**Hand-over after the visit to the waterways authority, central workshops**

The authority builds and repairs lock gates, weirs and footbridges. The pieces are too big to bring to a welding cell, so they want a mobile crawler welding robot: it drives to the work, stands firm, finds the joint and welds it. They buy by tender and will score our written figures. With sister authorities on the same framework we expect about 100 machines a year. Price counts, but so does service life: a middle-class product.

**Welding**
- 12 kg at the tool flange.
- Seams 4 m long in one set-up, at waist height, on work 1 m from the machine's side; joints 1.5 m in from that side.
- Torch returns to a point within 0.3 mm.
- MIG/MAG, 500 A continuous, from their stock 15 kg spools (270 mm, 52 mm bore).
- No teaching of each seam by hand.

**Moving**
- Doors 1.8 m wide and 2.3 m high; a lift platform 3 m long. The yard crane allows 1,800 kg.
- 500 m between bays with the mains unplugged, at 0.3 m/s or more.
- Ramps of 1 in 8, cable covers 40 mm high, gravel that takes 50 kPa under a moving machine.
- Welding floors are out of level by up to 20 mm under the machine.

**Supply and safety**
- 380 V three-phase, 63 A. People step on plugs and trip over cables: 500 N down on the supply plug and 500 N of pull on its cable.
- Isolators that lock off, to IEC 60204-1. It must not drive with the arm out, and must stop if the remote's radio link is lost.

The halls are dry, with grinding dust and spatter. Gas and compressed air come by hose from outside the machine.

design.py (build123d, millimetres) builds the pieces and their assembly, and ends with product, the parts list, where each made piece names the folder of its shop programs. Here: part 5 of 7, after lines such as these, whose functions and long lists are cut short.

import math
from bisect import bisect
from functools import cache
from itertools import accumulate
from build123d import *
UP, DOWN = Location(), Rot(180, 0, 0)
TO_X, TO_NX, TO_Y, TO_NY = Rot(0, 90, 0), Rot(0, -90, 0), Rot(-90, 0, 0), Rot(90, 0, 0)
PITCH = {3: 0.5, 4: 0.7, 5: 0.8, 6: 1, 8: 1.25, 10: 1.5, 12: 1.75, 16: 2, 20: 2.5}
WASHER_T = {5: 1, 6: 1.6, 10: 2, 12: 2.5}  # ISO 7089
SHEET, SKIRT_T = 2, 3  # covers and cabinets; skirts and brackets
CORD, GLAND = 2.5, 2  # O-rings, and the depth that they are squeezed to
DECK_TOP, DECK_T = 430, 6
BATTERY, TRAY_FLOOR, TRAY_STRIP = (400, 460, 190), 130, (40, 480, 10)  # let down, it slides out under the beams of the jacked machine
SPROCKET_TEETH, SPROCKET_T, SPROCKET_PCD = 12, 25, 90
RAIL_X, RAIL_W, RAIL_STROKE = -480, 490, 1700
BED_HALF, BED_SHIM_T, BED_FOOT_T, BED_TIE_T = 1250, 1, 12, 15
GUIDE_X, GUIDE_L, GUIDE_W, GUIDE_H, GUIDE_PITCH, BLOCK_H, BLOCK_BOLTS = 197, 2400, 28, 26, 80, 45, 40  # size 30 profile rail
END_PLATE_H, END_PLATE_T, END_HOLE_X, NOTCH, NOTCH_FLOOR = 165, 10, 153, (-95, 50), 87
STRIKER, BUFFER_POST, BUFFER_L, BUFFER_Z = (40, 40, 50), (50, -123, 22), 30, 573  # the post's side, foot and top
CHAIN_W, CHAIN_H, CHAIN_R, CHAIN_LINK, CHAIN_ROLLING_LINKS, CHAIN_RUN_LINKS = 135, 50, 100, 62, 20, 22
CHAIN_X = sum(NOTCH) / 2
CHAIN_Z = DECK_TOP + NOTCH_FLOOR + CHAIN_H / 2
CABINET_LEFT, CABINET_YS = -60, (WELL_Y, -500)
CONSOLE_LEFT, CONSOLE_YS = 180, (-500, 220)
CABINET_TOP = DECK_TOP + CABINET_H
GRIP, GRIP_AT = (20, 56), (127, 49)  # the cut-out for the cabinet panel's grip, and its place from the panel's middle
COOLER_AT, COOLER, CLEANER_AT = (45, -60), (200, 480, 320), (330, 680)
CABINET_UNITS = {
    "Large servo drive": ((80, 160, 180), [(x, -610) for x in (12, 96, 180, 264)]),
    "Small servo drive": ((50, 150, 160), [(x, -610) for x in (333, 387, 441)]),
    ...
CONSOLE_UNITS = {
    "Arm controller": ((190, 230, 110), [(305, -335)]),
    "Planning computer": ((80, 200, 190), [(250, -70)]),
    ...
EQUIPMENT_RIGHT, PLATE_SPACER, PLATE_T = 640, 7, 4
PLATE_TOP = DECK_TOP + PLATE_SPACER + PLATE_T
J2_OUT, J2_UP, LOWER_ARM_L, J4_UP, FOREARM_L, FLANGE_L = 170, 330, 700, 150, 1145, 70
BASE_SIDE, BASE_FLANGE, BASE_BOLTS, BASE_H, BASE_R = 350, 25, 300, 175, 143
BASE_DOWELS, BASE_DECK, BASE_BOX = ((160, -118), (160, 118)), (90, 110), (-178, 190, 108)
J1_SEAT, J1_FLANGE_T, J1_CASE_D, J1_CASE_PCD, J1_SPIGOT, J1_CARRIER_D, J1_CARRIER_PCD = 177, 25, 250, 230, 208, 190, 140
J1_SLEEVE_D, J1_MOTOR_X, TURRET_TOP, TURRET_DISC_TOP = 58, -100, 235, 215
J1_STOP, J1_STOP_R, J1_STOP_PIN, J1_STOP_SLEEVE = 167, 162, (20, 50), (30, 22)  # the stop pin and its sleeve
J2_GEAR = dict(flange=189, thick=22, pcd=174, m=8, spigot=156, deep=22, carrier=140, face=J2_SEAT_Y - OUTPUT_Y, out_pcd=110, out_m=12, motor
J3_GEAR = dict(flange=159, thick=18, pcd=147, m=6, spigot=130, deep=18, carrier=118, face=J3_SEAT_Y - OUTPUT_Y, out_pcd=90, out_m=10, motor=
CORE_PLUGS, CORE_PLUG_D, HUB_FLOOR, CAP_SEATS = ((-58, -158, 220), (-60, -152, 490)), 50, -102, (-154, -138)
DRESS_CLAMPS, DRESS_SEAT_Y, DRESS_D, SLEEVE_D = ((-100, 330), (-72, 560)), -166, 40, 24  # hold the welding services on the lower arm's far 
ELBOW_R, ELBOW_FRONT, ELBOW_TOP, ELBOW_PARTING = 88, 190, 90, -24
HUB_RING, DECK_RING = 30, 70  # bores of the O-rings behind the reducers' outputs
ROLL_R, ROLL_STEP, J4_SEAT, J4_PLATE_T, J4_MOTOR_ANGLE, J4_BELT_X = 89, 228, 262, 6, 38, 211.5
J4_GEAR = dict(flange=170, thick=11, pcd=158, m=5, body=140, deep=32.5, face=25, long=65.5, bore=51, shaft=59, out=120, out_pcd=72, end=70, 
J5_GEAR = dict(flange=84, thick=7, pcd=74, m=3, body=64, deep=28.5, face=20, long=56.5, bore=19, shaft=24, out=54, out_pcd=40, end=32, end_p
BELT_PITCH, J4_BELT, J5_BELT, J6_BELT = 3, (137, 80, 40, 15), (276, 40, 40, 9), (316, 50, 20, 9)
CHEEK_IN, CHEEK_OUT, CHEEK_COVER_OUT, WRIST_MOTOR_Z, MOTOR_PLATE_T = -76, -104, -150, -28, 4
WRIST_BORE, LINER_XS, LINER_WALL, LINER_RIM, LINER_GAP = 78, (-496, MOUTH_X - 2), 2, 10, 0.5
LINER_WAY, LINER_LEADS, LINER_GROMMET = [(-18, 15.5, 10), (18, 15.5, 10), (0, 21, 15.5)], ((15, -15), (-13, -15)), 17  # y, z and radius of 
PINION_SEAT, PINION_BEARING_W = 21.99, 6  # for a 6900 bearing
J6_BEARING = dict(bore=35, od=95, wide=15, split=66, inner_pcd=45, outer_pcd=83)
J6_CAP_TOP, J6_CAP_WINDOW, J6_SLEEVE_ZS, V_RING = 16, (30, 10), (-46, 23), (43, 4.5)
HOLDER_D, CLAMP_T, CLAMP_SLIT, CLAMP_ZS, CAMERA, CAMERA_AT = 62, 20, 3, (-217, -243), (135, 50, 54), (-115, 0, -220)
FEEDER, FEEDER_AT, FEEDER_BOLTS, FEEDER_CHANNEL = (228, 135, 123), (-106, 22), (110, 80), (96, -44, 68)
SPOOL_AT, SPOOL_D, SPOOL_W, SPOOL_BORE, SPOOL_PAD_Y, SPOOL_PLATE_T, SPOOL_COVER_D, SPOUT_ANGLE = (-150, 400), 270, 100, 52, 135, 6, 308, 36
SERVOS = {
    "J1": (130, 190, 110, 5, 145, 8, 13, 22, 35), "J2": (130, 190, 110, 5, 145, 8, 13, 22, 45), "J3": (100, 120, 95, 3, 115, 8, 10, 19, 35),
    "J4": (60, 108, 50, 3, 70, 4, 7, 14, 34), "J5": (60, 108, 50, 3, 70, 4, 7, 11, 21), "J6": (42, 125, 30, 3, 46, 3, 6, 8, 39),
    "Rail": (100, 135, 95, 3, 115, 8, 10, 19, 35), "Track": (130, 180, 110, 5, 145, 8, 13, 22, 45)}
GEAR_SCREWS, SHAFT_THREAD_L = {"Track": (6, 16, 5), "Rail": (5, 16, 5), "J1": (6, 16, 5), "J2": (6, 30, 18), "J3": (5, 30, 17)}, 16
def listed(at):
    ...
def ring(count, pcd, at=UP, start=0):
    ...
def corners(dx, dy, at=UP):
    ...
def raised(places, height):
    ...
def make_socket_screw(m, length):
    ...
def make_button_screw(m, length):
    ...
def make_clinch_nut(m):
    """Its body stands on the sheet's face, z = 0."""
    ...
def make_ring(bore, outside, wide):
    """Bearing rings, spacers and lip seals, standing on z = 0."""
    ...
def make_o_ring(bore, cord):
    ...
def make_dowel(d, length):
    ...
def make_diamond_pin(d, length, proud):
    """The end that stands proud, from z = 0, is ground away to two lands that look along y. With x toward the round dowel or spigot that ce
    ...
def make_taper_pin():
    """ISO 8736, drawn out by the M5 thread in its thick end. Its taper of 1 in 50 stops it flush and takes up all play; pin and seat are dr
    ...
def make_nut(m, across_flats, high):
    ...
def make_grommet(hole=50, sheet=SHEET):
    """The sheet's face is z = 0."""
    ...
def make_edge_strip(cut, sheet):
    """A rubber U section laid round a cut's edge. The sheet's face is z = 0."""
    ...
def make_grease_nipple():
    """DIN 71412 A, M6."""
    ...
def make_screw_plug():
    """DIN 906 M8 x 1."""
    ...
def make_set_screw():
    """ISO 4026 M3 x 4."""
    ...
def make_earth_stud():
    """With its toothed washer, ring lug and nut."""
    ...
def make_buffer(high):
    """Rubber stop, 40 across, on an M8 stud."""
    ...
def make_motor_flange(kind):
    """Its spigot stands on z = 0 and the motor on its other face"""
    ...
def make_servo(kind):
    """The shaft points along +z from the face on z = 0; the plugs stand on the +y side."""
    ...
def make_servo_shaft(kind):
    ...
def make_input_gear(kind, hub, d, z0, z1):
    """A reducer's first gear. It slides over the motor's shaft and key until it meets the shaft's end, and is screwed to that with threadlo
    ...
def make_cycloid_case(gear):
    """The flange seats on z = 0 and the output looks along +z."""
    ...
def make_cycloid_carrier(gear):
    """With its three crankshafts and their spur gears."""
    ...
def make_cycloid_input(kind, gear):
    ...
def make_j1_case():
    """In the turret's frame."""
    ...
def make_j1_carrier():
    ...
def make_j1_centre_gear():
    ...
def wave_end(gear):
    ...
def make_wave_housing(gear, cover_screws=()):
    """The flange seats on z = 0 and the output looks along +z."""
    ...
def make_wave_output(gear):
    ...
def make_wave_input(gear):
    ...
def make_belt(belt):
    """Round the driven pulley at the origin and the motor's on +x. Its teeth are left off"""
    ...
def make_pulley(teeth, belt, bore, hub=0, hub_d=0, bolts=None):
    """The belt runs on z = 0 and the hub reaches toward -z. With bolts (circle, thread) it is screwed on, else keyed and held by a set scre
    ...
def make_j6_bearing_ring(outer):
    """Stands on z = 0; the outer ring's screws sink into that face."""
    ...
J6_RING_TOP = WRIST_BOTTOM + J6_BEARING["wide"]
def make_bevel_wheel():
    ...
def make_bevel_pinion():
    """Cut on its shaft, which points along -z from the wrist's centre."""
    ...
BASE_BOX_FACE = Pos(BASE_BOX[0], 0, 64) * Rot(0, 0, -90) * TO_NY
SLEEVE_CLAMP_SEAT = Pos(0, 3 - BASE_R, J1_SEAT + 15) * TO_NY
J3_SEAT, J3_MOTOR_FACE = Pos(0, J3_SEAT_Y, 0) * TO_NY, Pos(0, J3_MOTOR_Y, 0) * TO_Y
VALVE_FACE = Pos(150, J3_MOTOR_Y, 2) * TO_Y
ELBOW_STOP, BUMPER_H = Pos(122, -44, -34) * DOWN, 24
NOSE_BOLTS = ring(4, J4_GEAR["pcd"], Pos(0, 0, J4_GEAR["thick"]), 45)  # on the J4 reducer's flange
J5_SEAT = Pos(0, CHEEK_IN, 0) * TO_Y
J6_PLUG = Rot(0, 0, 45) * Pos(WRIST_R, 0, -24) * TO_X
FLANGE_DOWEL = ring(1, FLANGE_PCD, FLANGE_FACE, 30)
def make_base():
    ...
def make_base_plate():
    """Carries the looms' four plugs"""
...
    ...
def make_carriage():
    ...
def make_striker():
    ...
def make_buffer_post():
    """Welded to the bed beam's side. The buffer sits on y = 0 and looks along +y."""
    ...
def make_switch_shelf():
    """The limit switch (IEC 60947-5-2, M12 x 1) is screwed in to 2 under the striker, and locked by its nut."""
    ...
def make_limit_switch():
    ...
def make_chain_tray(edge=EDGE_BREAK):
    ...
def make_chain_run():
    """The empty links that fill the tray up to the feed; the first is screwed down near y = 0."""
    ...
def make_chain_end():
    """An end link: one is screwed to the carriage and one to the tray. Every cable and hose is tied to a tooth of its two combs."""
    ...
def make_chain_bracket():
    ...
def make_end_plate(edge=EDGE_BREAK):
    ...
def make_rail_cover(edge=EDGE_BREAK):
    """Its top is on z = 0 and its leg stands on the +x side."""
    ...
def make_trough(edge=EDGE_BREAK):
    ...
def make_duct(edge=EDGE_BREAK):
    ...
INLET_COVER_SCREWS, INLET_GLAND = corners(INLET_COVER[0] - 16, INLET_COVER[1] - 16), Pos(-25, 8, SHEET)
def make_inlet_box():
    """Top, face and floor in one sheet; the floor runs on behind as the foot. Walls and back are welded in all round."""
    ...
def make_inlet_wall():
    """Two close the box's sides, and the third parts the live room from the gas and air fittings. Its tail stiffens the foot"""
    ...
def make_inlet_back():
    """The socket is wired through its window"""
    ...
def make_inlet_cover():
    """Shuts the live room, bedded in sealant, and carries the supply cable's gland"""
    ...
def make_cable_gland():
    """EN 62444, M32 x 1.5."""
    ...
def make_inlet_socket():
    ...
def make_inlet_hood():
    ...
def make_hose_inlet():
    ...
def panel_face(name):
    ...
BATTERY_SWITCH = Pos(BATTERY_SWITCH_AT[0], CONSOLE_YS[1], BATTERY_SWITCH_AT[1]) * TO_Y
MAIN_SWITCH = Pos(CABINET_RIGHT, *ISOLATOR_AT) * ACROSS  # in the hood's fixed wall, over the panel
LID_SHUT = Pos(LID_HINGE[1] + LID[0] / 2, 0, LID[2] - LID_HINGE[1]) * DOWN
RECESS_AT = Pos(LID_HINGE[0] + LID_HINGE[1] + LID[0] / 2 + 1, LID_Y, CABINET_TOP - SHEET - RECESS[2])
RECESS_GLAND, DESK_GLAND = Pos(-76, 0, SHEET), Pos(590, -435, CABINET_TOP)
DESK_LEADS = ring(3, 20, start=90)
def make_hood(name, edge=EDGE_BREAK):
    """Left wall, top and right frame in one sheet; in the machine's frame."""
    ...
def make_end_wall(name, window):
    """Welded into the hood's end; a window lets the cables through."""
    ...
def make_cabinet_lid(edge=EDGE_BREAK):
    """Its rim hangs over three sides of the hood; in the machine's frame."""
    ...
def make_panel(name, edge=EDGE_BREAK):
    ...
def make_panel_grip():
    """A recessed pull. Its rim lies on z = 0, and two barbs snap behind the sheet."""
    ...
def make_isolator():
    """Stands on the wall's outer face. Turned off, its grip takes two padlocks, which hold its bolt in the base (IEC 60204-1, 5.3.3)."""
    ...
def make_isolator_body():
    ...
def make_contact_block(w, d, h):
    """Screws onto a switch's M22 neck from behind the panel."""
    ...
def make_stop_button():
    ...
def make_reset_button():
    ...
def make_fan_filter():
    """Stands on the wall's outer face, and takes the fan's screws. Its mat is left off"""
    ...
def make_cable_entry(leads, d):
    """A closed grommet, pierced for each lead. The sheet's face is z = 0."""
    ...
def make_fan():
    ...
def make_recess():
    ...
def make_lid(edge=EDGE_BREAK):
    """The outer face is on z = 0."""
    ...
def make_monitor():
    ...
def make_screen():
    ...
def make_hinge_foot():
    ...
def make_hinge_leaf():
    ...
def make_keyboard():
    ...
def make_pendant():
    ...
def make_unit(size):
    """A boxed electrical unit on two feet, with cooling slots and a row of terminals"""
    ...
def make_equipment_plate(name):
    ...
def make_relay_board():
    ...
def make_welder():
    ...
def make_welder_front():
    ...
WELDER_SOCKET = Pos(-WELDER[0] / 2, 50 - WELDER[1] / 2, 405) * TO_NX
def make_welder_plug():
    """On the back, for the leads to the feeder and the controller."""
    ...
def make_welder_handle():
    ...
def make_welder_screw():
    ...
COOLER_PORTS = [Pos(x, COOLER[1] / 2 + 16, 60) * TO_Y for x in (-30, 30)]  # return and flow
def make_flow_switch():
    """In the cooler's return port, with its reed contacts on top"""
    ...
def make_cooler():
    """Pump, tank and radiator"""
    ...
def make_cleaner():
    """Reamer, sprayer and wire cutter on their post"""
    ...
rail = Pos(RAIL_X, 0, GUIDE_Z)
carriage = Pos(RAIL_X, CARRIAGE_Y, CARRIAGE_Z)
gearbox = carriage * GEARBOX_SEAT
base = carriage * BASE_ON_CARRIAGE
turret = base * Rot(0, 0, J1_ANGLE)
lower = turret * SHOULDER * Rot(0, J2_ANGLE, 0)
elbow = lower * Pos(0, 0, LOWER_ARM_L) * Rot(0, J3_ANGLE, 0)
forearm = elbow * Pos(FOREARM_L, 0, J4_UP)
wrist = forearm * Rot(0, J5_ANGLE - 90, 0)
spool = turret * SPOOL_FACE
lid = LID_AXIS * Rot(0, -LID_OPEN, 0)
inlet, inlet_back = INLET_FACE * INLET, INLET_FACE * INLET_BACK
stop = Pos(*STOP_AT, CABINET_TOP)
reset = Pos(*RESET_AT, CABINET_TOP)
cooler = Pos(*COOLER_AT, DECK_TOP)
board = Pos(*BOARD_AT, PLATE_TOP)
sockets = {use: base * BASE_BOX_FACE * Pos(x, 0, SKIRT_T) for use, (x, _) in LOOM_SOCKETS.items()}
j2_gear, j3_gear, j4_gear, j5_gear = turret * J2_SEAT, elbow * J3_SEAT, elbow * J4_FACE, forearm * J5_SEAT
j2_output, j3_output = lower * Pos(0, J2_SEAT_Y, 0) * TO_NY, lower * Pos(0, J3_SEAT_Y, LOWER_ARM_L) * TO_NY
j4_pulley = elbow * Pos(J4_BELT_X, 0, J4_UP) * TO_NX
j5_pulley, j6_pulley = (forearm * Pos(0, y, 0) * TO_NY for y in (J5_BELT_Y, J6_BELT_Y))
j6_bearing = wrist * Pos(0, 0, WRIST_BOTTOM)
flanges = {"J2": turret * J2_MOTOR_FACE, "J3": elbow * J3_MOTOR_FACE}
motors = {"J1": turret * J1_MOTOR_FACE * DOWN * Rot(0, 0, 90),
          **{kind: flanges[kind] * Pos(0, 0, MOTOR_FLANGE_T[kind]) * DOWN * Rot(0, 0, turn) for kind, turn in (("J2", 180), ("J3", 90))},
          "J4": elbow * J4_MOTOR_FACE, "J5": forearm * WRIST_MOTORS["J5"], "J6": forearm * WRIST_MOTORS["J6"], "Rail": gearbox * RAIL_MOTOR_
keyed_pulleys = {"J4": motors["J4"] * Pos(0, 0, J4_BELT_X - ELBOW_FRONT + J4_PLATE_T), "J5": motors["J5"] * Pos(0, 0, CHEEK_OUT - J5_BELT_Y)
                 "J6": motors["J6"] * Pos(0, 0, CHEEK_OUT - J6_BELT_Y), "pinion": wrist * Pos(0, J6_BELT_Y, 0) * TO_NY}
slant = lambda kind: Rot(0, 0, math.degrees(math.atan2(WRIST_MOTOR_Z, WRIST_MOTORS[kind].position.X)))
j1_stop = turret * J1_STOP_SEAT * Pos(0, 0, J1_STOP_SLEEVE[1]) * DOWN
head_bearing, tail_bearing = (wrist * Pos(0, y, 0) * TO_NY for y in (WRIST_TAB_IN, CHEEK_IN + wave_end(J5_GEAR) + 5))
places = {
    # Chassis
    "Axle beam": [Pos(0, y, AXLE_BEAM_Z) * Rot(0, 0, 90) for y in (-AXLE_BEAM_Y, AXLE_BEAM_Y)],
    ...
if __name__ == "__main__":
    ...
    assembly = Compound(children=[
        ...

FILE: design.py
        *[place * make_input_gear("Track", 36, 24, 50, 77) for place in places["Track sun gear"]],  # Track sun gear
        *[place * make_socket_screw(*GEAR_SCREWS["Track"][:2]) for place in places["Track sun screw"]],  # Track sun screw
        *[place * make_servo("Track") for place in places["Track motor"]],  # Track motor
        *[place * make_servo_shaft("Track") for place in places["Track motor shaft"]],  # Track motor shaft
        *[place * make_sprocket() for place in places["Sprocket"]],  # Sprocket
        *[place * make_socket_screw(10, 40) for place in places["Sprocket screw"]],  # Sprocket screw
        *[place * make_socket_screw(10, 45) for place in places["Track gearbox screw"]],  # Track gearbox screw
        *[place * make_socket_screw(8, 25) for place in places["Track motor screw"]],  # Track motor screw
        *[place * make_bed_shim() for place in places["Bed shim"]],  # Bed shim
        *[place * make_bed_foot() for place in places["Bed foot"]],  # Bed foot
        *[place * make_bed_beam() for place in places["Bed beam"]],  # Bed beam
        *[place * make_bed_tie() for place in places["Bed tie"]],  # Bed tie
        *[place * make_seat_bar(True) for place in places["Rack seat bar"]],  # Rack seat bar
        *[place * make_seat_bar(False) for place in places["Seat bar"]],  # Seat bar
        *[place * make_chain_tray() for place in places["Chain tray"]],  # Chain tray
        *[place * make_buffer_post() for place in places["Buffer post"]],  # Buffer post
        *[place * make_switch_shelf() for place in places["Switch shelf"]],  # Switch shelf
        *[place * make_dowel(10, 2 * BED_TIE_T) for place in places["Splice dowel"]],  # Splice dowel
        *[place * make_ring(13, 24, WASHER_T[12]) for place in places["Splice washer"]],  # Splice washer
        *[place * make_socket_screw(12, 50) for place in places["Splice bolt"]],  # Splice bolt
        *[place * make_nut(12, 18, 10.8) for place in places["Splice nut"]],  # Splice nut
        *[place * make_ring(13, 24, WASHER_T[12]) for place in places["Bed washer"]],  # Bed washer
        *[place * make_socket_screw(12, 20) for place in places["Bed bolt"]],  # Bed bolt
        *[place * make_guide() for place in places["Guide rail"]],  # Guide rail
        *[place * make_socket_screw(8, 25) for place in places["Guide screw"]],  # Guide screw
        rail * make_rack(),  # Rack-1
        *[place * make_socket_screw(6, 25) for place in places["Rack screw"]],  # Rack screw
        *[place * make_buffer(BUFFER_L) for place in places["Buffer"]],  # Buffer
        *[place * make_limit_switch() for place in places["Limit switch"]],  # Limit switch
        *[place * make_end_plate() for place in places["End plate"]],  # End plate
        *[place * make_socket_screw(8, 20) for place in places["End plate screw"]],  # End plate screw
        *[place * make_rail_cover() for place in places["Rail cover"]],  # Rail cover
        *[place * make_button_screw(5, 8) for place in places["Cover screw"]],  # Cover screw
        Pos(RAIL_X + CHAIN_X, -BED_HALF, CHAIN_Z) * make_chain_run(),  # Chain run-1
        *[place * make_chain_end() for place in places["Chain end"]],  # Chain end
        Pos(*CHAIN_FEED, DECK_TOP) * make_edge_strip(DECK_FEED, DECK_T),  # Deck edge strip-1
        Pos(RAIL_X + CHAIN_X, TRAY_FEED_Y, DECK_TOP + NOTCH_FLOOR) * make_edge_strip(TRAY_FEED, SHEET),  # Tray edge strip-1
        *[place * make_socket_screw(5, 10) for place in places["Chain anchor screw"]],  # Chain anchor screw
        *[place * make_clinch_nut(5) for place in places["Chain anchor nut"]],  # Chain anchor nut
        Pos(0, 0, DECK_TOP) * make_trough(),  # Trough-1
        Pos(0, 0, DECK_TOP) * make_duct(),  # Duct-1
        *[place * make_socket_screw(4, 12) for place in places["Trough screw"]],  # Trough screw
        *[place * make_clinch_nut(4) for place in places["Trough nut"]],  # Trough nut
        INLET_FACE * make_inlet_box(),  # Inlet box-1
        *[place * make_inlet_wall() for place in places["Inlet wall"]],  # Inlet wall
        inlet_back * make_inlet_back(),  # Inlet back-1
        inlet_back * make_inlet_cover(),  # Inlet cover-1
        *[place * make_socket_screw(4, 8) for place in places["Inlet cover screw"]],  # Inlet cover screw
        inlet_back * INLET_GLAND * make_cable_gland(),  # Inlet gland-1
        inlet_back * INLET_GLAND * Pos(0, 0, -SHEET - 5) * make_nut(32, 35, 5),  # Inlet gland nut-1
        *[place * make_socket_screw(6, 10) for place in places["Inlet box screw"]],  # Inlet box screw
        *[place * make_ring(6.4, 12, WASHER_T[6]) for place in places["Inlet box washer"]],  # Inlet box washer
        inlet * make_inlet_socket(),  # Inlet socket-1
        inlet * make_inlet_hood(),  # Inlet hood-1
        *[place * make_socket_screw(4, 10) for place in places["Inlet screw"]],  # Inlet screw
        *[place * make_clinch_nut(4) for place in places["Inlet nut"]],  # Inlet nut
        *[place * make_hose_inlet() for place in places["Hose inlet"]],  # Hose inlet
        *[place * make_nut(12, 18, 10.8) for place in places["Hose inlet nut"]],  # Hose inlet nut
        *[place * make_guide_block() for place in places["Guide block"]],  # Guide block
        carriage * make_carriage(),  # Carriage-1
        *[place * make_socket_screw(8, 20) for place in places["Block screw"]],  # Block screw
        *[place * make_striker() for place in places["Striker"]],  # Striker
        *[place * make_socket_screw(6, 50) for place in places["Striker screw"]],  # Striker screw
        gearbox * make_rail_gearbox(),  # Rail gearbox-1
        gearbox * make_rail_output(),  # Rail gearbox output-1
        motors["Rail"] * make_input_gear("Rail", 30, 18, 40, 54.5),  # Rail sun gear-1
        *[place * make_socket_screw(*GEAR_SCREWS["Rail"][:2]) for place in places["Rail sun screw"]],  # Rail sun screw
        motors["Rail"] * make_servo("Rail"),  # Rail motor-1
        motors["Rail"] * make_servo_shaft("Rail"),  # Rail motor shaft-1
        *[place * make_socket_screw(8, 20) for place in places["Rail motor screw"]],  # Rail motor screw
        *[place * make_socket_screw(8, 30) for place in places["Rail gearbox screw"]],  # Rail gearbox screw
        gearbox * Pos(0, 0, PINION_Z) * make_pinion(),  # Pinion-1
        gearbox * Pos(0, 0, PINION_Z - 3) * make_ring(8.4, 32, 3),  # Pinion washer-1
        *[place * make_socket_screw(8, 16) for place in places["Pinion screw"]],  # Pinion screw
        carriage * CHAIN_BRACKET * make_chain_bracket(),  # Chain bracket-1
        *[place * make_socket_screw(6, 12) for place in places["Chain bracket screw"]],  # Chain bracket screw
        *[place * make_socket_screw(5, 10) for place in places["Chain screw"]],  # Chain screw
        *[place * make_clinch_nut(5) for place in places["Chain nut"]],  # Chain nut
        base * make_base(),  # Base-1
        *[place * make_dowel(12, 30) for place in places["Base dowel"]],  # Base dowel
        *[place * make_diamond_pin(12, 30, 15) for place in places["Base diamond pin"]],  # Base diamond pin
        *[place * make_socket_screw(16, 45) for place in places["Base bolt"]],  # Base bolt
        base * BASE_BOX_FACE * make_base_plate(),  # Base plate-1
        *[place * make_socket_screw(5, 10) for place in places["Base plate screw"]],  # Base plate screw
        sockets["power"] * make_loom_socket(32),  # Loom socket-1
        sockets["wrist"] * make_loom_socket(32),  # Wrist loom socket-1
        sockets["encoders"] * make_loom_socket(25),  # Encoder socket-1
        sockets["tool"] * make_loom_socket(20),  # Tool socket-1
        *[place * make_nut(32, 35, 5) for place in places["Socket nut"]],  # Socket nut
        sockets["encoders"] * Pos(0, 0, -SKIRT_T - 5) * make_nut(25, 29, 5),  # Encoder socket nut-1
        sockets["tool"] * Pos(0, 0, -SKIRT_T - 5) * make_nut(20, 23, 5),  # Tool socket nut-1
        *[place * make_grease_port() for place in places["Grease port"]],  # Grease port
        *[place * make_grease_cap() for place in places["Grease cap"]],  # Grease cap
        base * Pos(0, 0, BASE_DECK[0] + 2) * make_j1_sleeve(),  # J1 sleeve-1
        base * Pos(0, 0, BASE_H - 12) * make_ring(J1_CASE_D, J1_CASE_D + 20, 11),  # J1 seal-1
        base * Pos(0, 0, BASE_DECK[1] - GLAND / 2) * make_o_ring(DECK_RING, CORD),  # Deck O-ring-1
        base * make_j1_carrier(),  # J1 carrier-1
        *[place * make_socket_screw(12, 35) for place in places["J1 carrier screw"]],  # J1 carrier screw
        turret * make_j1_case(),  # J1 case-1
        turret * make_j1_centre_gear(),  # J1 centre gear-1
        motors["J1"] * make_input_gear("J1", 36, -0.4 * J1_MOTOR_X - 0.6, 33, 47),  # J1 input gear-1
        *[place * make_socket_screw(*GEAR_SCREWS["J1"][:2]) for place in places["J1 input screw"]],  # J1 input screw
        *[place * make_socket_screw(10, 40) for place in places["J1 case screw"]],  # J1 case screw
        turret * Pos(0, 0, J1_SEAT + GLAND / 2) * make_o_ring(J1_SPIGOT, CORD),  # J1 O-ring-1
        turret * make_turret(),  # Turret-1
        j1_stop * make_dowel(*J1_STOP_PIN),  # J1 stop pin-1
        j1_stop * make_ring(J1_STOP_PIN[0] - 0.5, *J1_STOP_SLEEVE),  # J1 stop sleeve-1
        turret * SLEEVE_CLAMP_SEAT * make_conduit_clamp(SLEEVE_D),  # Sleeve clamp-1
        *[place * make_socket_screw(6, 12) for place in places["Sleeve clamp screw"]],  # Sleeve clamp screw
        turret * Pos(0, 0, J1_SEAT + 27) * make_ring(J1_SLEEVE_D, 72, 8),  # Sleeve seal-1
        motors["J1"] * make_servo("J1"),  # J1 motor-1
        motors["J1"] * make_servo_shaft("J1"),  # J1 motor shaft-1
        *[place * make_o_ring(SERVOS["J1"][2] - 2 * CORD, CORD) for place in places["Motor O-ring"]],  # Motor O-ring
        *[place * make_socket_screw(8, 25) for place in places["J1 motor screw"]],  # J1 motor screw
        j2_gear * make_cycloid_case(J2_GEAR),  # J2 case-1
        j2_gear * Pos(0, 0, -6.25) * make_o_ring(152, CORD),  # J2 O-ring-1
        *[place * make_socket_screw(8, 35) for place in places["J2 case screw"]],  # J2 case screw
        j2_output * make_cycloid_carrier(J2_GEAR),  # J2 carrier-1
        motors["J2"] * make_cycloid_input("J2", J2_GEAR),  # J2 input gear-1
        *[place * make_socket_screw(*GEAR_SCREWS["J2"][:2]) for place in places["J2 input screw"]],  # J2 input screw
        flanges["J2"] * make_motor_flange("J2"),  # J2 motor flange-1
        motors["J2"] * make_servo("J2"),  # J2 motor-1
        motors["J2"] * make_servo_shaft("J2"),  # J2 motor shaft-1
        *[place * make_socket_screw(8, 50) for place in places["J2 motor screw"]],  # J2 motor screw
        *[place * make_grease_nipple() for place in places["Grease nipple"]],  # Grease nipple
        *[place * make_screw_plug() for place in places["Outlet plug"]],  # Outlet plug
        *[place * make_o_ring(HUB_RING, CORD) for place in places["Hub O-ring"]],  # Hub O-ring
        lower * make_lower_arm(),  # Lower arm-1
        *[place * make_diamond_pin(8, 20, 10) for place in places["Hub dowel"]],  # Hub dowel
        *[place * make_ring(13, 24, WASHER_T[12]) for place in places["J2 output washer"]],  # J2 output washer
        *[place * make_socket_screw(12, 45) for place in places["J2 output screw"]],  # J2 output screw
        lower * Pos(0, CAP_SEATS[0], 0) * TO_NY * make_hub_cap(0),  # Shoulder cap-1
        lower * Pos(0, CAP_SEATS[1], LOWER_ARM_L) * TO_NY * make_hub_cap(1),  # Elbow cap-1
        *[place * make_socket_screw(6, 16) for place in places["Cap screw"]],  # Cap screw
        *[place * make_ring(6.4, 12, WASHER_T[6]) for place in places["Cap washer"]],  # Cap washer
        *[place * make_core_plug() for place in places["Core plug"]],  # Core plug
        *[place * make_loom_clip() for place in places["Loom clip"]],  # Loom clip
        *[place * make_socket_screw(6, 12) for place in places["Clip screw"]],  # Clip screw
        *[place * make_conduit_clamp(DRESS_D) for place in places["Dress clamp"]],  # Dress clamp
        *[place * make_socket_screw(6, 12) for place in places["Dress clamp screw"]],  # Dress clamp screw
        j3_output * make_cycloid_carrier(J3_GEAR),  # J3 carrier-1
        *[place * make_ring(10.5, 20, WASHER_T[10]) for place in places["J3 output washer"]],  # J3 output washer
        *[place * make_socket_screw(10, 45) for place in places["J3 output screw"]],  # J3 output screw
        j3_gear * make_cycloid_case(J3_GEAR),  # J3 case-1
        j3_gear * Pos(0, 0, -6.25) * make_o_ring(126, CORD),  # J3 O-ring-1
        *[place * make_socket_screw(6, 30) for place in places["J3 case screw"]],  # J3 case screw
        motors["J3"] * make_cycloid_input("J3", J3_GEAR),  # J3 input gear-1
        *[place * make_socket_screw(*GEAR_SCREWS["J3"][:2]) for place in places["J3 input screw"]],  # J3 input screw
        flanges["J3"] * make_motor_flange("J3"),  # J3 motor flange-1
        motors["J3"] * make_servo("J3"),  # J3 motor-1
        motors["J3"] * make_servo_shaft("J3"),  # J3 motor shaft-1
        *[place * make_o_ring(SERVOS["J3"][2] - 2 * CORD, CORD) for place in places["J3 motor O-ring"]],  # J3 motor O-ring
        *[place * make_socket_screw(8, 40) for place in places["J3 motor screw"]],  # J3 motor screw
        elbow * make_elbow(),  # Elbow-1
        elbow * J3_MOTOR_FACE * make_j3_cover(),  # J3 cover-1
        *[place * make_socket_screw(4, 12) for place in places["J3 cover screw"]],  # J3 cover screw
        elbow * ELBOW_STOP * make_buffer(BUMPER_H),  # Elbow bumper-1
        elbow * VALVE_FACE * make_air_valve(),  # Air valve-1
        *[place * make_socket_screw(4, 12) for place in places["Valve screw"]],  # Valve screw
        elbow * make_roll_housing(),  # Roll housing-1
        *[place * make_dowel(10, 24) for place in places["Roll dowel"]],  # Roll dowel
        *[place * make_diamond_pin(10, 24, 12) for place in places["Roll diamond pin"]],  # Roll diamond pin
        *[place * make_ring(10.5, 20, WASHER_T[10]) for place in places["Roll housing washer"]],  # Roll housing washer
        *[place * make_socket_screw(10, 50) for place in places["Roll housing screw"]],  # Roll housing screw
        j4_gear * make_wave_housing(J4_GEAR, NOSE_BOLTS),  # J4 housing-1
        j4_gear * make_wave_output(J4_GEAR),  # J4 output-1
        j4_gear * make_wave_input(J4_GEAR),  # J4 input-1
        *[place * make_socket_screw(5, 20) for place in places["J4 housing screw"]],  # J4 housing screw
        j4_pulley * make_pulley(J4_BELT[1], J4_BELT, J4_GEAR["bore"], 11, J4_GEAR["end"], (J4_GEAR["end_pcd"], 4)),  # J4 pulley-1
        *[place * make_socket_screw(4, 25) for place in places["J4 pulley screw"]],  # J4 pulley screw
        elbow * Pos(J4_BELT_X, 0, J4_UP) * TO_X * Rot(0, 0, J4_MOTOR_ANGLE) * make_belt(J4_BELT),  # J4 belt-1
        keyed_pulleys["J4"] * make_pulley(J4_BELT[2], J4_BELT, SERVOS["J4"][7]),  # J4 motor pulley-1
        elbow * make_j4_plate(),  # J4 plate-1
        *[place * make_socket_screw(5, 16) for place in places["J4 plate screw"]],  # J4 plate screw
        motors["J4"] * make_servo("J4"),  # J4 motor-1
        motors["J4"] * make_servo_shaft("J4"),  # J4 motor shaft-1
        *[place * make_socket_screw(4, 12) for place in places["J4 motor screw"]],  # J4 motor screw
        j4_gear * make_nose_cone(),  # Nose cone-1
        *[place * make_socket_screw(3, 16) for place in places["Nose screw"]],  # Nose screw
        j4_gear * Pos(0, 0, J4_GEAR["face"]) * make_forearm_hub(),  # Forearm hub-1
        *[place * make_socket_screw(5, 20) for place in places["Hub screw"]],  # Hub screw
        *[place * make_dowel(4, 14) for place in places["J4 dowel"]],  # J4 dowel
        *[place * make_diamond_pin(4, 14, 6) for place in places["J4 diamond pin"]],  # J4 diamond pin
        elbow * Pos(ELBOW_FRONT - 10, 0, J4_UP) * TO_X * make_guide_pipe(),  # Guide pipe-1
        forearm * make_forearm_tube(),  # Forearm tube-1
        *[place * make_button_screw(5, 10) for place in places["Tube screw"]],  # Tube screw
        *[place * make_taper_pin() for place in places["Tube dowel"]],  # Tube dowel
        forearm * make_wrist_housing(),  # Wrist housing-1
        forearm * make_wrist_liner(),  # Wrist liner-1
        *[place * make_grommet(LINER_GROMMET, LINER_WALL) for place in places["Liner grommet"]],  # Liner grommet
        motors["J5"] * make_motor_plate("J5"),  # J5 plate-1
        motors["J6"] * make_motor_plate("J6"),  # J6 plate-1
        *[place * make_socket_screw(4, 12) for place in places["Motor plate screw"]],  # Motor plate screw
        motors["J5"] * make_servo("J5"),  # J5 motor-1
        motors["J5"] * make_servo_shaft("J5"),  # J5 motor shaft-1
        *[place * make_socket_screw(4, 12) for place in places["J5 motor screw"]],  # J5 motor screw
        motors["J6"] * make_servo("J6"),  # J6 motor-1
        motors["J6"] * make_servo_shaft("J6"),  # J6 motor shaft-1
        *[place * make_socket_screw(3, 10) for place in places["J6 motor screw"]],  # J6 motor screw
        keyed_pulleys["J5"] * make_pulley(J5_BELT[2], J5_BELT, SERVOS["J5"][7]),  # J5 motor pulley-1
        keyed_pulleys["J6"] * make_pulley(J6_BELT[2], J6_BELT, SERVOS["J6"][7], 14, 16),  # J6 motor pulley-1
        j5_pulley * slant("J5") * make_belt(J5_BELT),  # J5 belt-1
        j6_pulley * slant("J6") * make_belt(J6_BELT),  # J6 belt-1
        j5_gear * make_wave_housing(J5_GEAR),  # J5 housing-1
        wrist * J5_SEAT * make_wave_output(J5_GEAR),  # J5 output-1
        j5_gear * make_wave_input(J5_GEAR),  # J5 input-1
        *[place * make_socket_screw(3, 16) for place in places["J5 housing screw"]],  # J5 housing screw
        j5_pulley * make_pulley(J5_BELT[1], J5_BELT, 17, 7, J5_GEAR["end"], (J5_GEAR["end_pcd"], 3)),  # J5 pulley-1
        *[place * make_socket_screw(3, 18) for place in places["J5 pulley screw"]],  # J5 pulley screw
        forearm * Pos(0, CHEEK_OUT, 0) * TO_NY * make_cheek_cover(),  # Cheek cover-1
        *[place * make_socket_screw(4, 40) for place in places["Cheek screw"]],  # Cheek screw
        wrist * make_wrist_body(),  # Wrist body-1
        *[place * make_socket_screw(3, 20) for place in places["J5 output screw"]],  # J5 output screw
        *[place * make_dowel(4, 12) for place in places["J5 dowel"]],  # J5 dowel
        *[place * make_diamond_pin(4, 12, 6) for place in places["J5 diamond pin"]],  # J5 diamond pin
        wrist * J6_PLUG * Pos(0, 0, -0.5) * make_screw_plug(),  # J6 grease plug-1
        head_bearing * make_ring(10, 13.8, PINION_BEARING_W),  # Head bearing inner-1

        head_bearing * make_ring(13.9, 22, PINION_BEARING_W),  # Head bearing outer-1
        tail_bearing * make_ring(10, 12.9, 5),  # Pinion bearing inner-1
        tail_bearing * make_ring(13, 19, 5),  # Pinion bearing outer-1
        wrist * TO_Y * make_bevel_pinion(),  # Bevel pinion-1
        keyed_pulleys["pinion"] * make_pulley(J6_BELT[1], J6_BELT, 8, 9, 14),  # J6 pulley-1
        *[place * make_set_screw() for place in places["Set screw"]],  # Set screw
        j6_bearing * make_j6_bearing_ring(True),  # J6 bearing outer-1
        j6_bearing * make_j6_bearing_ring(False),  # J6 bearing inner-1
        *[place * make_socket_screw(4, 20) for place in places["J6 bearing screw"]],  # J6 bearing screw
        wrist * make_bevel_wheel(),  # Bevel wheel-1
        wrist * Pos(0, 0, J6_RING_TOP) * make_bevel_shim(),  # Bevel shim-1
        wrist * make_j6_sleeve(),  # J6 sleeve-1
        wrist * Pos(0, 0, J6_CAP_TOP) * make_ring(J6_BEARING["bore"] - 1, *V_RING),  # J6 V-ring-1
        wrist * make_tool_flange(),  # Tool flange-1
        wrist * FLANGE_DOWEL[0] * Pos(0, 0, 6) * DOWN * make_diamond_pin(5, 12, 6),  # Flange dowel-1
        *[place * make_socket_screw(4, 35) for place in places["Flange screw"]],  # Flange screw
        wrist * make_j6_cap(),  # J6 cap-1
        *[place * make_socket_screw(3, 10) for place in places["J6 cap screw"]],  # J6 cap screw
        wrist * make_collision_sensor(),  # Collision sensor-1
        wrist * make_torch_holder(),  # Torch holder-1
        wrist * make_torch_nut(),  # Torch nut-1
        wrist * make_torch_neck(),  # Torch neck-1
        wrist * make_torch_nozzle(),  # Torch nozzle-1
        *[place * make_socket_screw(4, 16) for place in places["Torch screw"]],  # Torch screw
        *[place * make_camera_clamp() for place in places["Camera clamp"]],  # Camera clamp
        *[place * make_socket_screw(5, 25) for place in places["Clamp screw"]],  # Clamp screw
        wrist * Pos(*CAMERA_AT) * make_camera(),  # Camera-1
        *[place * make_socket_screw(5, 20) for place in places["Camera screw"]],  # Camera screw
        elbow * make_feeder_bracket(),  # Feeder bracket-1
        *[place * make_socket_screw(6, 12) for place in places["Feeder bracket screw"]],  # Feeder bracket screw
        elbow * Pos(*FEEDER_AT, ELBOW_TOP + SKIRT_T) * make_feeder(),  # Feeder-1
        *[place * make_socket_screw(6, 12) for place in places["Feeder screw"]],  # Feeder screw
        *[place * make_button_screw(5, 8) for place in places["Feeder side screw"]],  # Feeder side screw
        *[place * make_clinch_nut(5) for place in places["Feeder side nut"]],  # Feeder side nut
        turret * make_spool_bracket(),  # Spool bracket-1
        *[place * make_socket_screw(8, 16) for place in places["Spool bracket screw"]],  # Spool bracket screw
        spool * make_spool_cover_back(),  # Spool cover back-1
        spool * make_spool_spindle(),  # Spool spindle-1
        spool * make_spool_hub(),  # Spool hub-1
        *[place * make_socket_screw(5, 12) for place in places["Spindle screw"]],  # Spindle screw
        spool * Pos(0, 0, SPOOL_Z) * make_spool(),  # Spool-1
        spool * Pos(0, 0, SPOOL_Z) * make_wire_coil(),  # Wire coil-1
        spool * Pos(0, 0, SPOOL_Z + SPOOL_W) * make_ring(SPOOL_BORE, 70, 6),  # Spool nut-1
        spool * make_spool_cover_front(),  # Spool cover front-1
        *[place * make_socket_screw(6, 12) for place in places["Spool cover screw"]],  # Spool cover screw
        WELDER_BASE * make_welder(),  # Welder-1
        WELDER_BASE * make_welder_front(),  # Welder front-1
        WELDER_BASE * WELDER_SOCKET * make_welder_plug(),  # Welder plug-1
        *[place * make_welder_handle() for place in places["Welder handle"]],  # Welder handle
        *[place * make_welder_screw() for place in places["Welder case screw"]],  # Welder case screw
        *[place * make_socket_screw(8, 16) for place in places["Welder screw"]],  # Welder screw
        cooler * make_cooler(),  # Cooler-1
        cooler * COOLER_PORTS[0] * make_flow_switch(),  # Flow switch-1
        *[place * make_socket_screw(6, 10) for place in places["Cooler screw"]],  # Cooler screw
        Pos(*CLEANER_AT, DECK_TOP) * make_cleaner(),  # Torch cleaner-1
        *[place * make_socket_screw(6, 16) for place in places["Cleaner screw"]],  # Cleaner screw
        UP * make_hood("Cabinet"),  # Cabinet hood-1
        Pos(0, CABINET_YS[0] + SHEET, DECK_TOP) * TO_NY * make_end_wall("Cabinet", False),  # Cabinet front-1
        Pos(0, CABINET_YS[1], DECK_TOP) * TO_NY * make_end_wall("Cabinet", True),  # Cabinet back-1
        panel_face("Cabinet") * make_panel("Cabinet"),  # Cabinet panel-1
        panel_face("Cabinet") * Pos(*GRIP_AT, SHEET) * make_panel_grip(),  # Panel grip-1
        Pos(0, 0, PLATE_TOP - PLATE_T) * make_equipment_plate("Cabinet"),  # Cabinet plate-1
        UP * make_cabinet_lid(),  # Cabinet lid-1
        *[place * make_button_screw(4, 10) for place in places["Cabinet lid screw"]],  # Cabinet lid screw
        *[place * make_clinch_nut(4) for place in places["Cabinet lid nut"]],  # Cabinet lid nut
        UP * make_hood("Console"),  # Console hood-1
        Pos(0, CONSOLE_YS[0] + SHEET, DECK_TOP) * TO_NY * make_end_wall("Console", True),  # Console front-1
        Pos(0, CONSOLE_YS[1], DECK_TOP) * TO_NY * make_end_wall("Console", False),  # Console back-1
        panel_face("Console") * make_panel("Console"),  # Console panel-1
        Pos(0, 0, PLATE_TOP - PLATE_T) * make_equipment_plate("Console"),  # Console plate-1
        RECESS_AT * make_recess(),  # Monitor recess-1
        *[place * make_socket_screw(5, 8) for place in places["Hood screw"]],  # Hood screw
        *[place * make_ring(5.3, 10, WASHER_T[5]) for place in places["Hood washer"]],  # Hood washer
        *[place * make_socket_screw(5, 16) for place in places["Plate screw"]],  # Plate screw
        *[place * make_ring(5.3, 14, PLATE_SPACER) for place in places["Plate spacer"]],  # Plate spacer
        *[place * make_button_screw(4, 8) for place in places["Panel screw"]],  # Panel screw
        *[place * make_grommet() for place in places["Grommet"]],  # Grommet
        DESK_GLAND * make_cable_entry(DESK_LEADS, 5),  # Desk entry-1
        RECESS_AT * RECESS_GLAND * make_cable_entry(UP, 6),  # Monitor entry-1
        *[place * make_fan() for place in places["Fan"]],  # Fan
        *[place * make_socket_screw(4, 35) for place in places["Fan screw"]],  # Fan screw
        *[place * make_fan_filter() for place in places["Fan filter"]],  # Fan filter
        *[place * make_clinch_nut(4) for place in places["Panel nut"]],  # Panel nut
        *[place * make_earth_stud() for place in places["Earth stud"]],  # Earth stud
        MAIN_SWITCH * make_isolator(),  # Isolator knob-1
        MAIN_SWITCH * make_isolator_body(),  # Isolator-1
        stop * make_stop_button(),  # Stop button-1
        stop * make_contact_block(30, 40, 44),  # Stop contacts-1
        reset * make_reset_button(),  # Reset button-1
        reset * make_contact_block(30, 40, 44),  # Reset contacts-1
        BATTERY_SWITCH * make_isolator(),  # Battery isolator knob-1
        BATTERY_SWITCH * make_isolator_body(),  # Battery isolator-1
        *[place * make_socket_screw(4, 16) for place in places["Isolator screw"]],  # Isolator screw
        *[place * make_unit(CABINET_UNITS["Large servo drive"][0]) for place in places["Large servo drive"]],  # Large servo drive
        *[place * make_unit(CABINET_UNITS["Small servo drive"][0]) for place in places["Small servo drive"]],  # Small servo drive
        *[place * make_unit(CABINET_UNITS["Transformer"][0]) for place in places["Transformer"]],  # Transformer
        *[place * make_unit(CABINET_UNITS["Mains filter"][0]) for place in places["Mains filter"]],  # Mains filter
        *[place * make_unit(CABINET_UNITS["Contactor"][0]) for place in places["Contactor"]],  # Contactor
        *[place * make_unit(CABINET_UNITS["Breaker"][0]) for place in places["Breaker"]],  # Breaker
        *[place * make_unit(CABINET_UNITS["Branch breaker"][0]) for place in places["Branch breaker"]],  # Branch breaker
        *[place * make_unit(CABINET_UNITS["Transformer breaker"][0]) for place in places["Transformer breaker"]],  # Transformer breaker
        *[place * make_unit(CABINET_UNITS["Wrist drive breaker"][0]) for place in places["Wrist drive breaker"]],  # Wrist drive breaker
        *[place * make_unit(CABINET_UNITS["Motor terminals"][0]) for place in places["Motor terminals"]],  # Motor terminals
        *[place * make_unit(CABINET_UNITS["Terminal block"][0]) for place in places["Terminal block"]],  # Terminal block
        *[place * make_unit(CONSOLE_UNITS["Arm controller"][0]) for place in places["Arm controller"]],  # Arm controller
        *[place * make_unit(CONSOLE_UNITS["Planning computer"][0]) for place in places["Planning computer"]],  # Planning computer
        *[place * make_unit(CONSOLE_UNITS["Radio receiver"][0]) for place in places["Radio receiver"]],  # Radio receiver
        *[place * make_unit(CONSOLE_UNITS["Power supply"][0]) for place in places["Power supply"]],  # Power supply
        *[place * make_unit(CONSOLE_UNITS["Crawler drive"][0]) for place in places["Crawler drive"]],  # Crawler drive
        *[place * make_unit(CONSOLE_UNITS["Charger"][0]) for place in places["Charger"]],  # Charger
        *[place * make_unit(CONSOLE_UNITS["Converter"][0]) for place in places["Converter"]],  # Converter
        *[place * make_unit(CONSOLE_UNITS["Diode module"][0]) for place in places["Diode module"]],  # Diode module
        *[place * make_unit(CONSOLE_UNITS["Control fuses"][0]) for place in places["Control fuses"]],  # Control fuses
        *[place * make_unit(CONSOLE_UNITS["Battery fuses"][0]) for place in places["Battery fuses"]],  # Battery fuses
        *[place * make_unit(CONSOLE_UNITS["Precharge resistor"][0]) for place in places["Precharge resistor"]],  # Precharge resistor
        *[place * make_unit(CONSOLE_UNITS["Battery contactor"][0]) for place in places["Battery contactor"]],  # Battery contactor
        *[place * make_unit(CONSOLE_UNITS["Signal terminals"][0]) for place in places["Signal terminals"]],  # Signal terminals
        *[place * make_socket_screw(4, 8) for place in places["Unit screw"]],  # Unit screw
        board * Pos(0, 0, 8) * make_relay_board(),  # Relay board-1
        *[place * make_ring(3.2, 6, 8) for place in places["Board spacer"]],  # Board spacer
        *[place * make_socket_screw(3, 16) for place in places["Board screw"]],  # Board screw
        *[place * make_hinge_foot() for place in places["Hinge foot"]],  # Hinge foot
        *[place * make_hinge_leaf() for place in places["Hinge leaf"]],  # Hinge leaf
        *[place * make_socket_screw(4, 6) for place in places["Hinge foot screw"]],  # Hinge foot screw
        *[place * make_socket_screw(4, 6) for place in places["Hinge leaf screw"]],  # Hinge leaf screw
        lid * LID_SHUT * make_lid(),  # Lid-1
        lid * LID_SHUT * Pos(0, 0, SHEET) * make_monitor(),  # Monitor-1
        lid * LID_SHUT * Pos(0, 0, SHEET) * make_screen(),  # Screen-1
        *[place * make_button_screw(4, 10) for place in places["Monitor screw"]],  # Monitor screw
        Pos(590, -180, CABINET_TOP) * make_keyboard(),  # Keyboard-1
        Pos(435, -420, CABINET_TOP) * make_pendant(),  # Pendant-1
    ])

    S235, A356, AL6061 = "mild steel S235", "aluminium A356", "aluminium 6061-T6"
    ORANGE, TEAL, GREY, BLACK, STEEL = "#e0601c paint", "#12606a paint", "#bcbdb8 paint", "#1c1c20 paint", "bright steel"
    JACK = "electric cylinder with self-locking screw and motor, 10 kN, stroke 100, 72 V 250 W"
    TRACK_GEAR = "planetary gearbox with flange output, 80 to 1, 750 N m"
    RAIL_GEAR = "planetary gearbox, low backlash, 15 to 1, 100 N m"
    GUIDE = "profile rail and carriages, size 30, 2400 long, 38.7 kN"
    J1_REDUCER = "hollow cycloidal reducer with centre gear, 147 to 1, 980 N m"
    J2_REDUCER = "cycloidal reducer, 141 to 1, 1000 N m"
    J3_REDUCER = "cycloidal reducer, 164 to 1, 412 N m"
    J4_REDUCER = "strain wave reducer, flat hollow unit 40, 50 to 1, 96 N m, bore 51"
    J5_REDUCER = "strain wave reducer, hollow unit 17, 100 to 1, 24 N m, bore 19"
    BEVELS = "bevel gear reducer set, lapped, module 1, 16 and 64 teeth, pinion on its shaft"
    J6_ROLLERS = "sealed crossed roller bearing 35 x 95 x 15 with plain holes in both rings, static 22.3 kN"
    GREASE = "grease nipple on an extension, M10, with cap"
    TORCH = "liquid-cooled robot torch, 500 A, 22 degree neck, with collision sensor"
    SPOOL_HUB = "spool hub with friction brake, for a 52 bore"
    WIRE = "spool D270 with 15 kg of 1.2 mm welding wire"
    POWER_SOURCE = "MIG/MAG power source, 380 V three-phase, 500 A at 100 %, with fan and thermal cut-out"
    INLET_PLUG = "heavy-duty rectangular connector, keyed, 4 poles and earth, 690 V 80 A"
    HINGE = "torque hinge, 5 N m"
    SWITCH_KNOB = "isolator knob, padlockable when off, for four screws on a 36 square"
    DISPLAY = "monitor 17 inch, 24 V 25 W"

    def xyz(vector):
        return [round(v, 5) for v in vector]

    def made(folder, material, finish):
        return {"folder": folder, "material": material, "finish": finish}

    def bought(what, finish, material, grams, threads=None):
        return {"bought": what, "finish": finish, "material": material, "grams": grams} | ({"threads": threads} if threads else {})

    def male(m, z0, z1, pitch=None):
        return [{"male": True, "d": m, "pitch": pitch or PITCH[m], "from": [0, 0, z0], "to": [0, 0, z1]}]

    def female(m, mouths, depth, pitch=None):
        return [{"male": False, "d": m, "pitch": pitch or PITCH[m], "from": xyz(p.position), "to": xyz((p * Pos(0, 0, -depth)).position)} for p in listed(mouths)]

    def lock_nut(m, grams):
        return bought(f"lock nut M{m} x 1.5", "nickel", "brass", grams, female(m, Pos(0, 0, 5), 5, 1.5))

    def wave_threads(gear):
        return female(gear["m"], ring(12, gear["out_pcd"], Pos(0, 0, gear["face"])), 2.4 * gear["m"])

    def end_threads(gear):
        return female(gear["end_m"], ring(6, gear["end_pcd"], Pos(0, 0, wave_end(gear)) * DOWN), 8)

    def diamond_pin(d, length, grams):
        return bought(f"diamond locating pin, straight, shank {d} p6 x {length}, hardened and ground", STEEL, "steel", grams)

    def shaft_thread(kind):
        return female(GEAR_SCREWS[kind][0], Pos(0, 0, SERVOS[kind][8]), SHAFT_THREAD_L)

    def servo(watts, volts=230):
        rpm, top = (2000, 4000) if watts == 2000 else (3000, 5000)
        return f"servo motor {volts} V {watts} W at {rpm} rpm, {top} rpm at most, with 24 V spring brake and absolute encoder"

    def pulley(teeth, wide, grams, set_screw=None):
        return bought(f"timing pulley HTD 3M, {teeth} teeth, {wide} mm belt", "aluminium", "aluminium", grams, set_screw and female(3, set_screw, 4))

    def belt(size, grams):
        return bought(f"timing belt round-tooth 3 mm, {size[3]} wide, endless, {size[0] * BELT_PITCH} long", "black rubber", "rubber", grams) | {"flexible": True}

    pieces = {
        # Chassis
        "Deck": made("deck", S235, ORANGE),
        "Well floor": made("well_floor", S235, ORANGE),
        "Axle beam": made("axle_beam", S235, BLACK),
        "Main beam": made("main_beam", S235, BLACK),
        "Cross member": made("cross_member", S235, BLACK),
        "Front member": made("front_member", S235, BLACK),
        "Outrigger": made("outrigger", S235, BLACK),
        "Tray strip": made("tray_strip", S235, BLACK),
        "Deck grommet": bought("rubber grommet 82 in 90, for 6 mm plate", "black rubber", "rubber EPDM", 30),
        "Eye block": made("eye_block", S235, BLACK),
        "Lifting eye": bought("swivel lifting eye M20, 2000 kg in any direction", TEAL, "steel", 1100, male(20, 0, -30)),
        "Cable eye": bought("eye bolt DIN580 M10", "zinc steel", "steel", 110, male(10, 0, -17)),
        "Leg pad": made("leg_pad", S235, BLACK),
        "Jack": bought(JACK, BLACK, "steel", 6500),
        "Jack ram": bought(JACK, "chrome", "steel", 2500, male(20, -LEG_L, -LEG_L - 24)),
        "Foot": made("foot", S235, "zinc steel"),
        "Jack screw": {"bought": "ISO4762 M10x25", "finish": "blackened steel"},
        "Battery tray": made("battery_tray", S235, BLACK),
        "Battery": bought("lithium iron phosphate battery 72 V 80 Ah, 200 A, with protection board, fuse and thermistor", "dark blue paint", "steel", 55000, female(8, [Pos(0, 0, SKIRT_T - TRAY_FLOOR) * p for p in BATTERY_SCREWS], 14)),
        "Battery screw": {"bought": "ISO4762 M8x12", "finish": "blackened steel"},
        "Tray screw": {"bought": "ISO4762 M8x12", "finish": "blackened steel"},
        "Front skirt": made("front_skirt", S235, ORANGE),
        "Skirt bar": made("skirt_bar", S235, BLACK),
        "Front screw": {"bought": "ISO7380 M5x12"},
        "Rear skirt": made("rear_skirt", S235, ORANGE),
        "Left skirt": made("left_skirt", S235, ORANGE),
        "Left rear skirt": made("left_rear_skirt", S235, ORANGE),
        "Right skirt": made("right_skirt", S235, ORANGE),
        "Right rear skirt": made("right_rear_skirt", S235, ORANGE),
        "Well skirt": made("well_skirt", S235, ORANGE),
        "Skirt cleat": made("skirt_cleat", S235, ORANGE),
        "Skirt screw": {"bought": "ISO4762 M5x8", "finish": "blackened steel"},
        # Crawlers
        "Track": bought("rubber track 230 x 72 x 50 with steel cords and cores", "black rubber", "rubber NR", 48000),
        "Track plate": made("track_plate", S235, BLACK),
        "Drive doubler": made("drive_doubler", "structural steel S355", BLACK),
        "Tension lug": made("tension_lug", S235, BLACK),
        "Tension block": made("tension_block", S235, "zinc steel"),
        "Tension screw": {"bought": "ISO4017 M10x80"},
        "Tension nut": {"bought": "ISO4032 M10"},
        "Roller": made("roller", "structural steel S355", "blackened steel"),
        "Idler ring": made("idler_ring", "structural steel S355", "blackened steel"),
        "Roller axle": made("roller_axle", "steel C45", "blackened steel"),
        "Roller bearing inner": {"bought": "BEARING 6205"},
        "Roller bearing outer": {"bought": "BEARING 6205"},
        "Axle spacer": made("axle_spacer", S235, "zinc steel"),
        "Axle shim": bought("pack of shim washers 13 x 31, made up in steps of 0.1", STEEL, "steel", 7.3),
        "Axle screw": {"bought": "ISO4762 M12x30", "finish": "blackened steel"},
        "Idler screw": {"bought": "ISO4762 M12x50", "finish": "blackened steel"},
        "Track gearbox": bought(TRACK_GEAR, "dark grey paint", "steel", 11000, female(8, ring(4, SERVOS["Track"][4], DRIVE_MOTOR_FACE * DOWN, 45), 16)),
        "Track gearbox output": bought(TRACK_GEAR, STEEL, "steel", 5500, female(10, raised(SPROCKET_BOLTS, -SPROCKET_T), 20)),
        "Track sun gear": bought(TRACK_GEAR, STEEL, "steel", 350),
        "Track sun screw": {"bought": "ISO4762 M6x16", "finish": "blackened steel"},
        "Track motor": bought(servo(3000, 72), BLACK, "steel", 9500),
        "Track motor shaft": bought(servo(3000, 72), STEEL, "steel", 1950, shaft_thread("Track")),
        "Sprocket": made("sprocket", "wear steel 450 HB", BLACK),
        "Sprocket screw": {"bought": "ISO4762 M10x40", "finish": "blackened steel"},
        "Track gearbox screw": {"bought": "ISO4762 M10x45", "finish": "blackened steel"},
        "Track motor screw": {"bought": "ISO4762 M8x25", "finish": "blackened steel"},
        # Rail
        "Bed foot": made("bed_foot", S235, TEAL),
        "Bed shim": made("bed_shim", "stainless steel 304", "stainless steel"),
        "Bed beam": made("bed_beam", S235, TEAL),
        "Bed tie": made("bed_tie", S235, TEAL),
        "Rack seat bar": made("rack_seat_bar", S235, TEAL),
        "Seat bar": made("seat_bar", S235, TEAL),
        "Chain tray": made("chain_tray", S235, TEAL),
        "Buffer post": made("buffer_post", S235, TEAL),
        "Switch shelf": made("switch_shelf", S235, TEAL),
        "Splice dowel": {"bought": "ISO2338 10x30"},
        "Splice washer": {"bought": "ISO7089 M12"},
        "Splice bolt": {"bought": "ISO4762 M12x50", "finish": "blackened steel"},
        "Splice nut": {"bought": "ISO4032 M12"},
        "Bed washer": {"bought": "ISO7089 M12"},
        "Bed bolt": {"bought": "ISO4762 M12x20", "finish": "blackened steel"},
        "Guide rail": bought(GUIDE, "ground steel", "bearing steel", 10700),
        "Guide screw": {"bought": "ISO4762 M8x25", "finish": "blackened steel"},
        "Rack": bought("rack, module 2, 24 x 24 x 2000, hardened and ground", "blackened steel", "steel C45", 8100),
        "Rack screw": {"bought": "ISO4762 M6x25", "finish": "blackened steel"},
        "Buffer": bought("rubber buffer 40 x 30, M8 stud", "black rubber", "rubber NR", 60, male(8, 0, -8)),
        "Limit switch": bought("inductive switch M12 x 1, 24 V, 4 mm", "nickel", "brass", 40, male(12, 0, -22, SWITCH_PITCH)),
        "End plate": made("end_plate", S235, TEAL),
        "End plate screw": {"bought": "ISO4762 M8x20", "finish": "blackened steel"},
        "Rail cover": made("rail_cover", S235, ORANGE),
        "Cover screw": {"bought": "ISO7380 M5x8"},
        "Chain run": bought(f"cable chain 135 x 50, radius 100, {CHAIN_RUN_LINKS + CHAIN_ROLLING_LINKS} links with dividers", "black plastic", "PA6-GF30", 5000),
        "Chain end": bought("cable chain 135 x 50, end link with strain relief comb", "black plastic", "PA6-GF30", 110),
        "Deck edge strip": bought("rubber edge strip, U section for 6 mm plate, 466 long", "black rubber", "rubber EPDM", 40),
        "Tray edge strip": bought("rubber edge strip, U section for 2 mm sheet, 374 long", "black rubber", "rubber EPDM", 25),
        "Chain anchor screw": {"bought": "ISO4762 M5x10", "finish": "blackened steel"},
        "Chain anchor nut": {"bought": "CLINCH M5"},
        "Trough": made("trough", S235, ORANGE),
        "Duct": made("duct", S235, ORANGE),
        "Trough screw": {"bought": "ISO4762 M4x12", "finish": "blackened steel"},
        "Trough nut": {"bought": "CLINCH M4"},
        "Inlet box": made("inlet_box", S235, ORANGE),
        "Inlet wall": made("inlet_wall", S235, ORANGE),
        "Inlet back": made("inlet_back", S235, ORANGE),
        "Inlet cover": made("inlet_cover", S235, ORANGE),
        "Inlet cover screw": {"bought": "ISO4762 M4x8", "finish": "blackened steel"},
        "Inlet gland": bought("cable gland M32 x 1.5 with strain relief, for 15 to 21 mm", "nickel", "brass", 90, male(32, 0, -9, 1.5)),
        "Inlet gland nut": lock_nut(32, 14),
        "Inlet box screw": {"bought": "ISO4762 M6x10", "finish": "blackened steel"},
        "Inlet box washer": {"bought": "ISO7089 M6"},
        "Inlet socket": bought(INLET_PLUG, "grey paint", "aluminium", 300),
        "Inlet hood": bought(INLET_PLUG, "grey paint", "aluminium", 450),
        "Inlet screw": {"bought": "ISO4762 M4x10", "finish": "blackened steel"},
        "Inlet nut": {"bought": "CLINCH M4"},
        "Hose inlet": bought("bulkhead push-in fitting 8 mm, M12", "nickel", "brass", 25, male(12, 0, -16)),
        "Hose inlet nut": {"bought": "ISO4032 M12"},
        # Carriage
        "Guide block": bought(GUIDE, "ground steel", "bearing steel", 880, female(8, corners(BLOCK_BOLTS, BLOCK_BOLTS, Pos(0, 0, BLOCK_H)), 12)),
        "Carriage": made("carriage", S235, ORANGE),
        "Block screw": {"bought": "ISO4762 M8x20", "finish": "blackened steel"},
        "Striker": made("striker", S235, "blackened steel"),
        "Striker screw": {"bought": "ISO4762 M6x50", "finish": "blackened steel"},
        "Rail gearbox": bought(RAIL_GEAR, BLACK, "steel", 2600, female(8, ring(4, 110, DOWN, 45), 14) + female(8, ring(4, SERVOS["Rail"][4], RAIL_MOTOR_FACE * DOWN, 45), 16)),
        "Rail gearbox output": bought(RAIL_GEAR, STEEL, "steel", 900, female(8, Pos(0, 0, PINION_Z + 0.5) * DOWN, 18)),
        "Rail sun gear": bought(RAIL_GEAR, STEEL, "steel", 150),
        "Rail sun screw": {"bought": "ISO4762 M5x16", "finish": "blackened steel"},
        "Rail motor": bought(servo(1500), BLACK, "steel", 4500),
        "Rail motor shaft": bought(servo(1500), STEEL, "steel", 900, shaft_thread("Rail")),
        "Rail motor screw": {"bought": "ISO4762 M8x20", "finish": "blackened steel"},
        "Rail gearbox screw": {"bought": "ISO4762 M8x30", "finish": "blackened steel"},
        "Pinion": made("pinion", "case-hardening steel 16MnCr5", STEEL),
        "Pinion washer": bought("shaft end washer 8.4 x 32 x 3", "zinc steel", "steel", 18),
        "Pinion screw": {"bought": "ISO4762 M8x16", "finish": "blackened steel"},
        "Chain bracket": made("chain_bracket", S235, ORANGE),
        "Chain bracket screw": {"bought": "ISO4762 M6x12", "finish": "blackened steel"},
        "Chain screw": {"bought": "ISO4762 M5x10", "finish": "blackened steel"},
        "Chain nut": {"bought": "CLINCH M5"},
        # Base and J1
        "Base": made("base", "ductile iron", GREY),
        "Base dowel": {"bought": "ISO2338 12x30"},
        "Base diamond pin": diamond_pin(12, 30, 21),
        "Base bolt": {"bought": "ISO4762 M16x45", "finish": "blackened steel"},
        "Base plate": made("base_plate", S235, GREY),
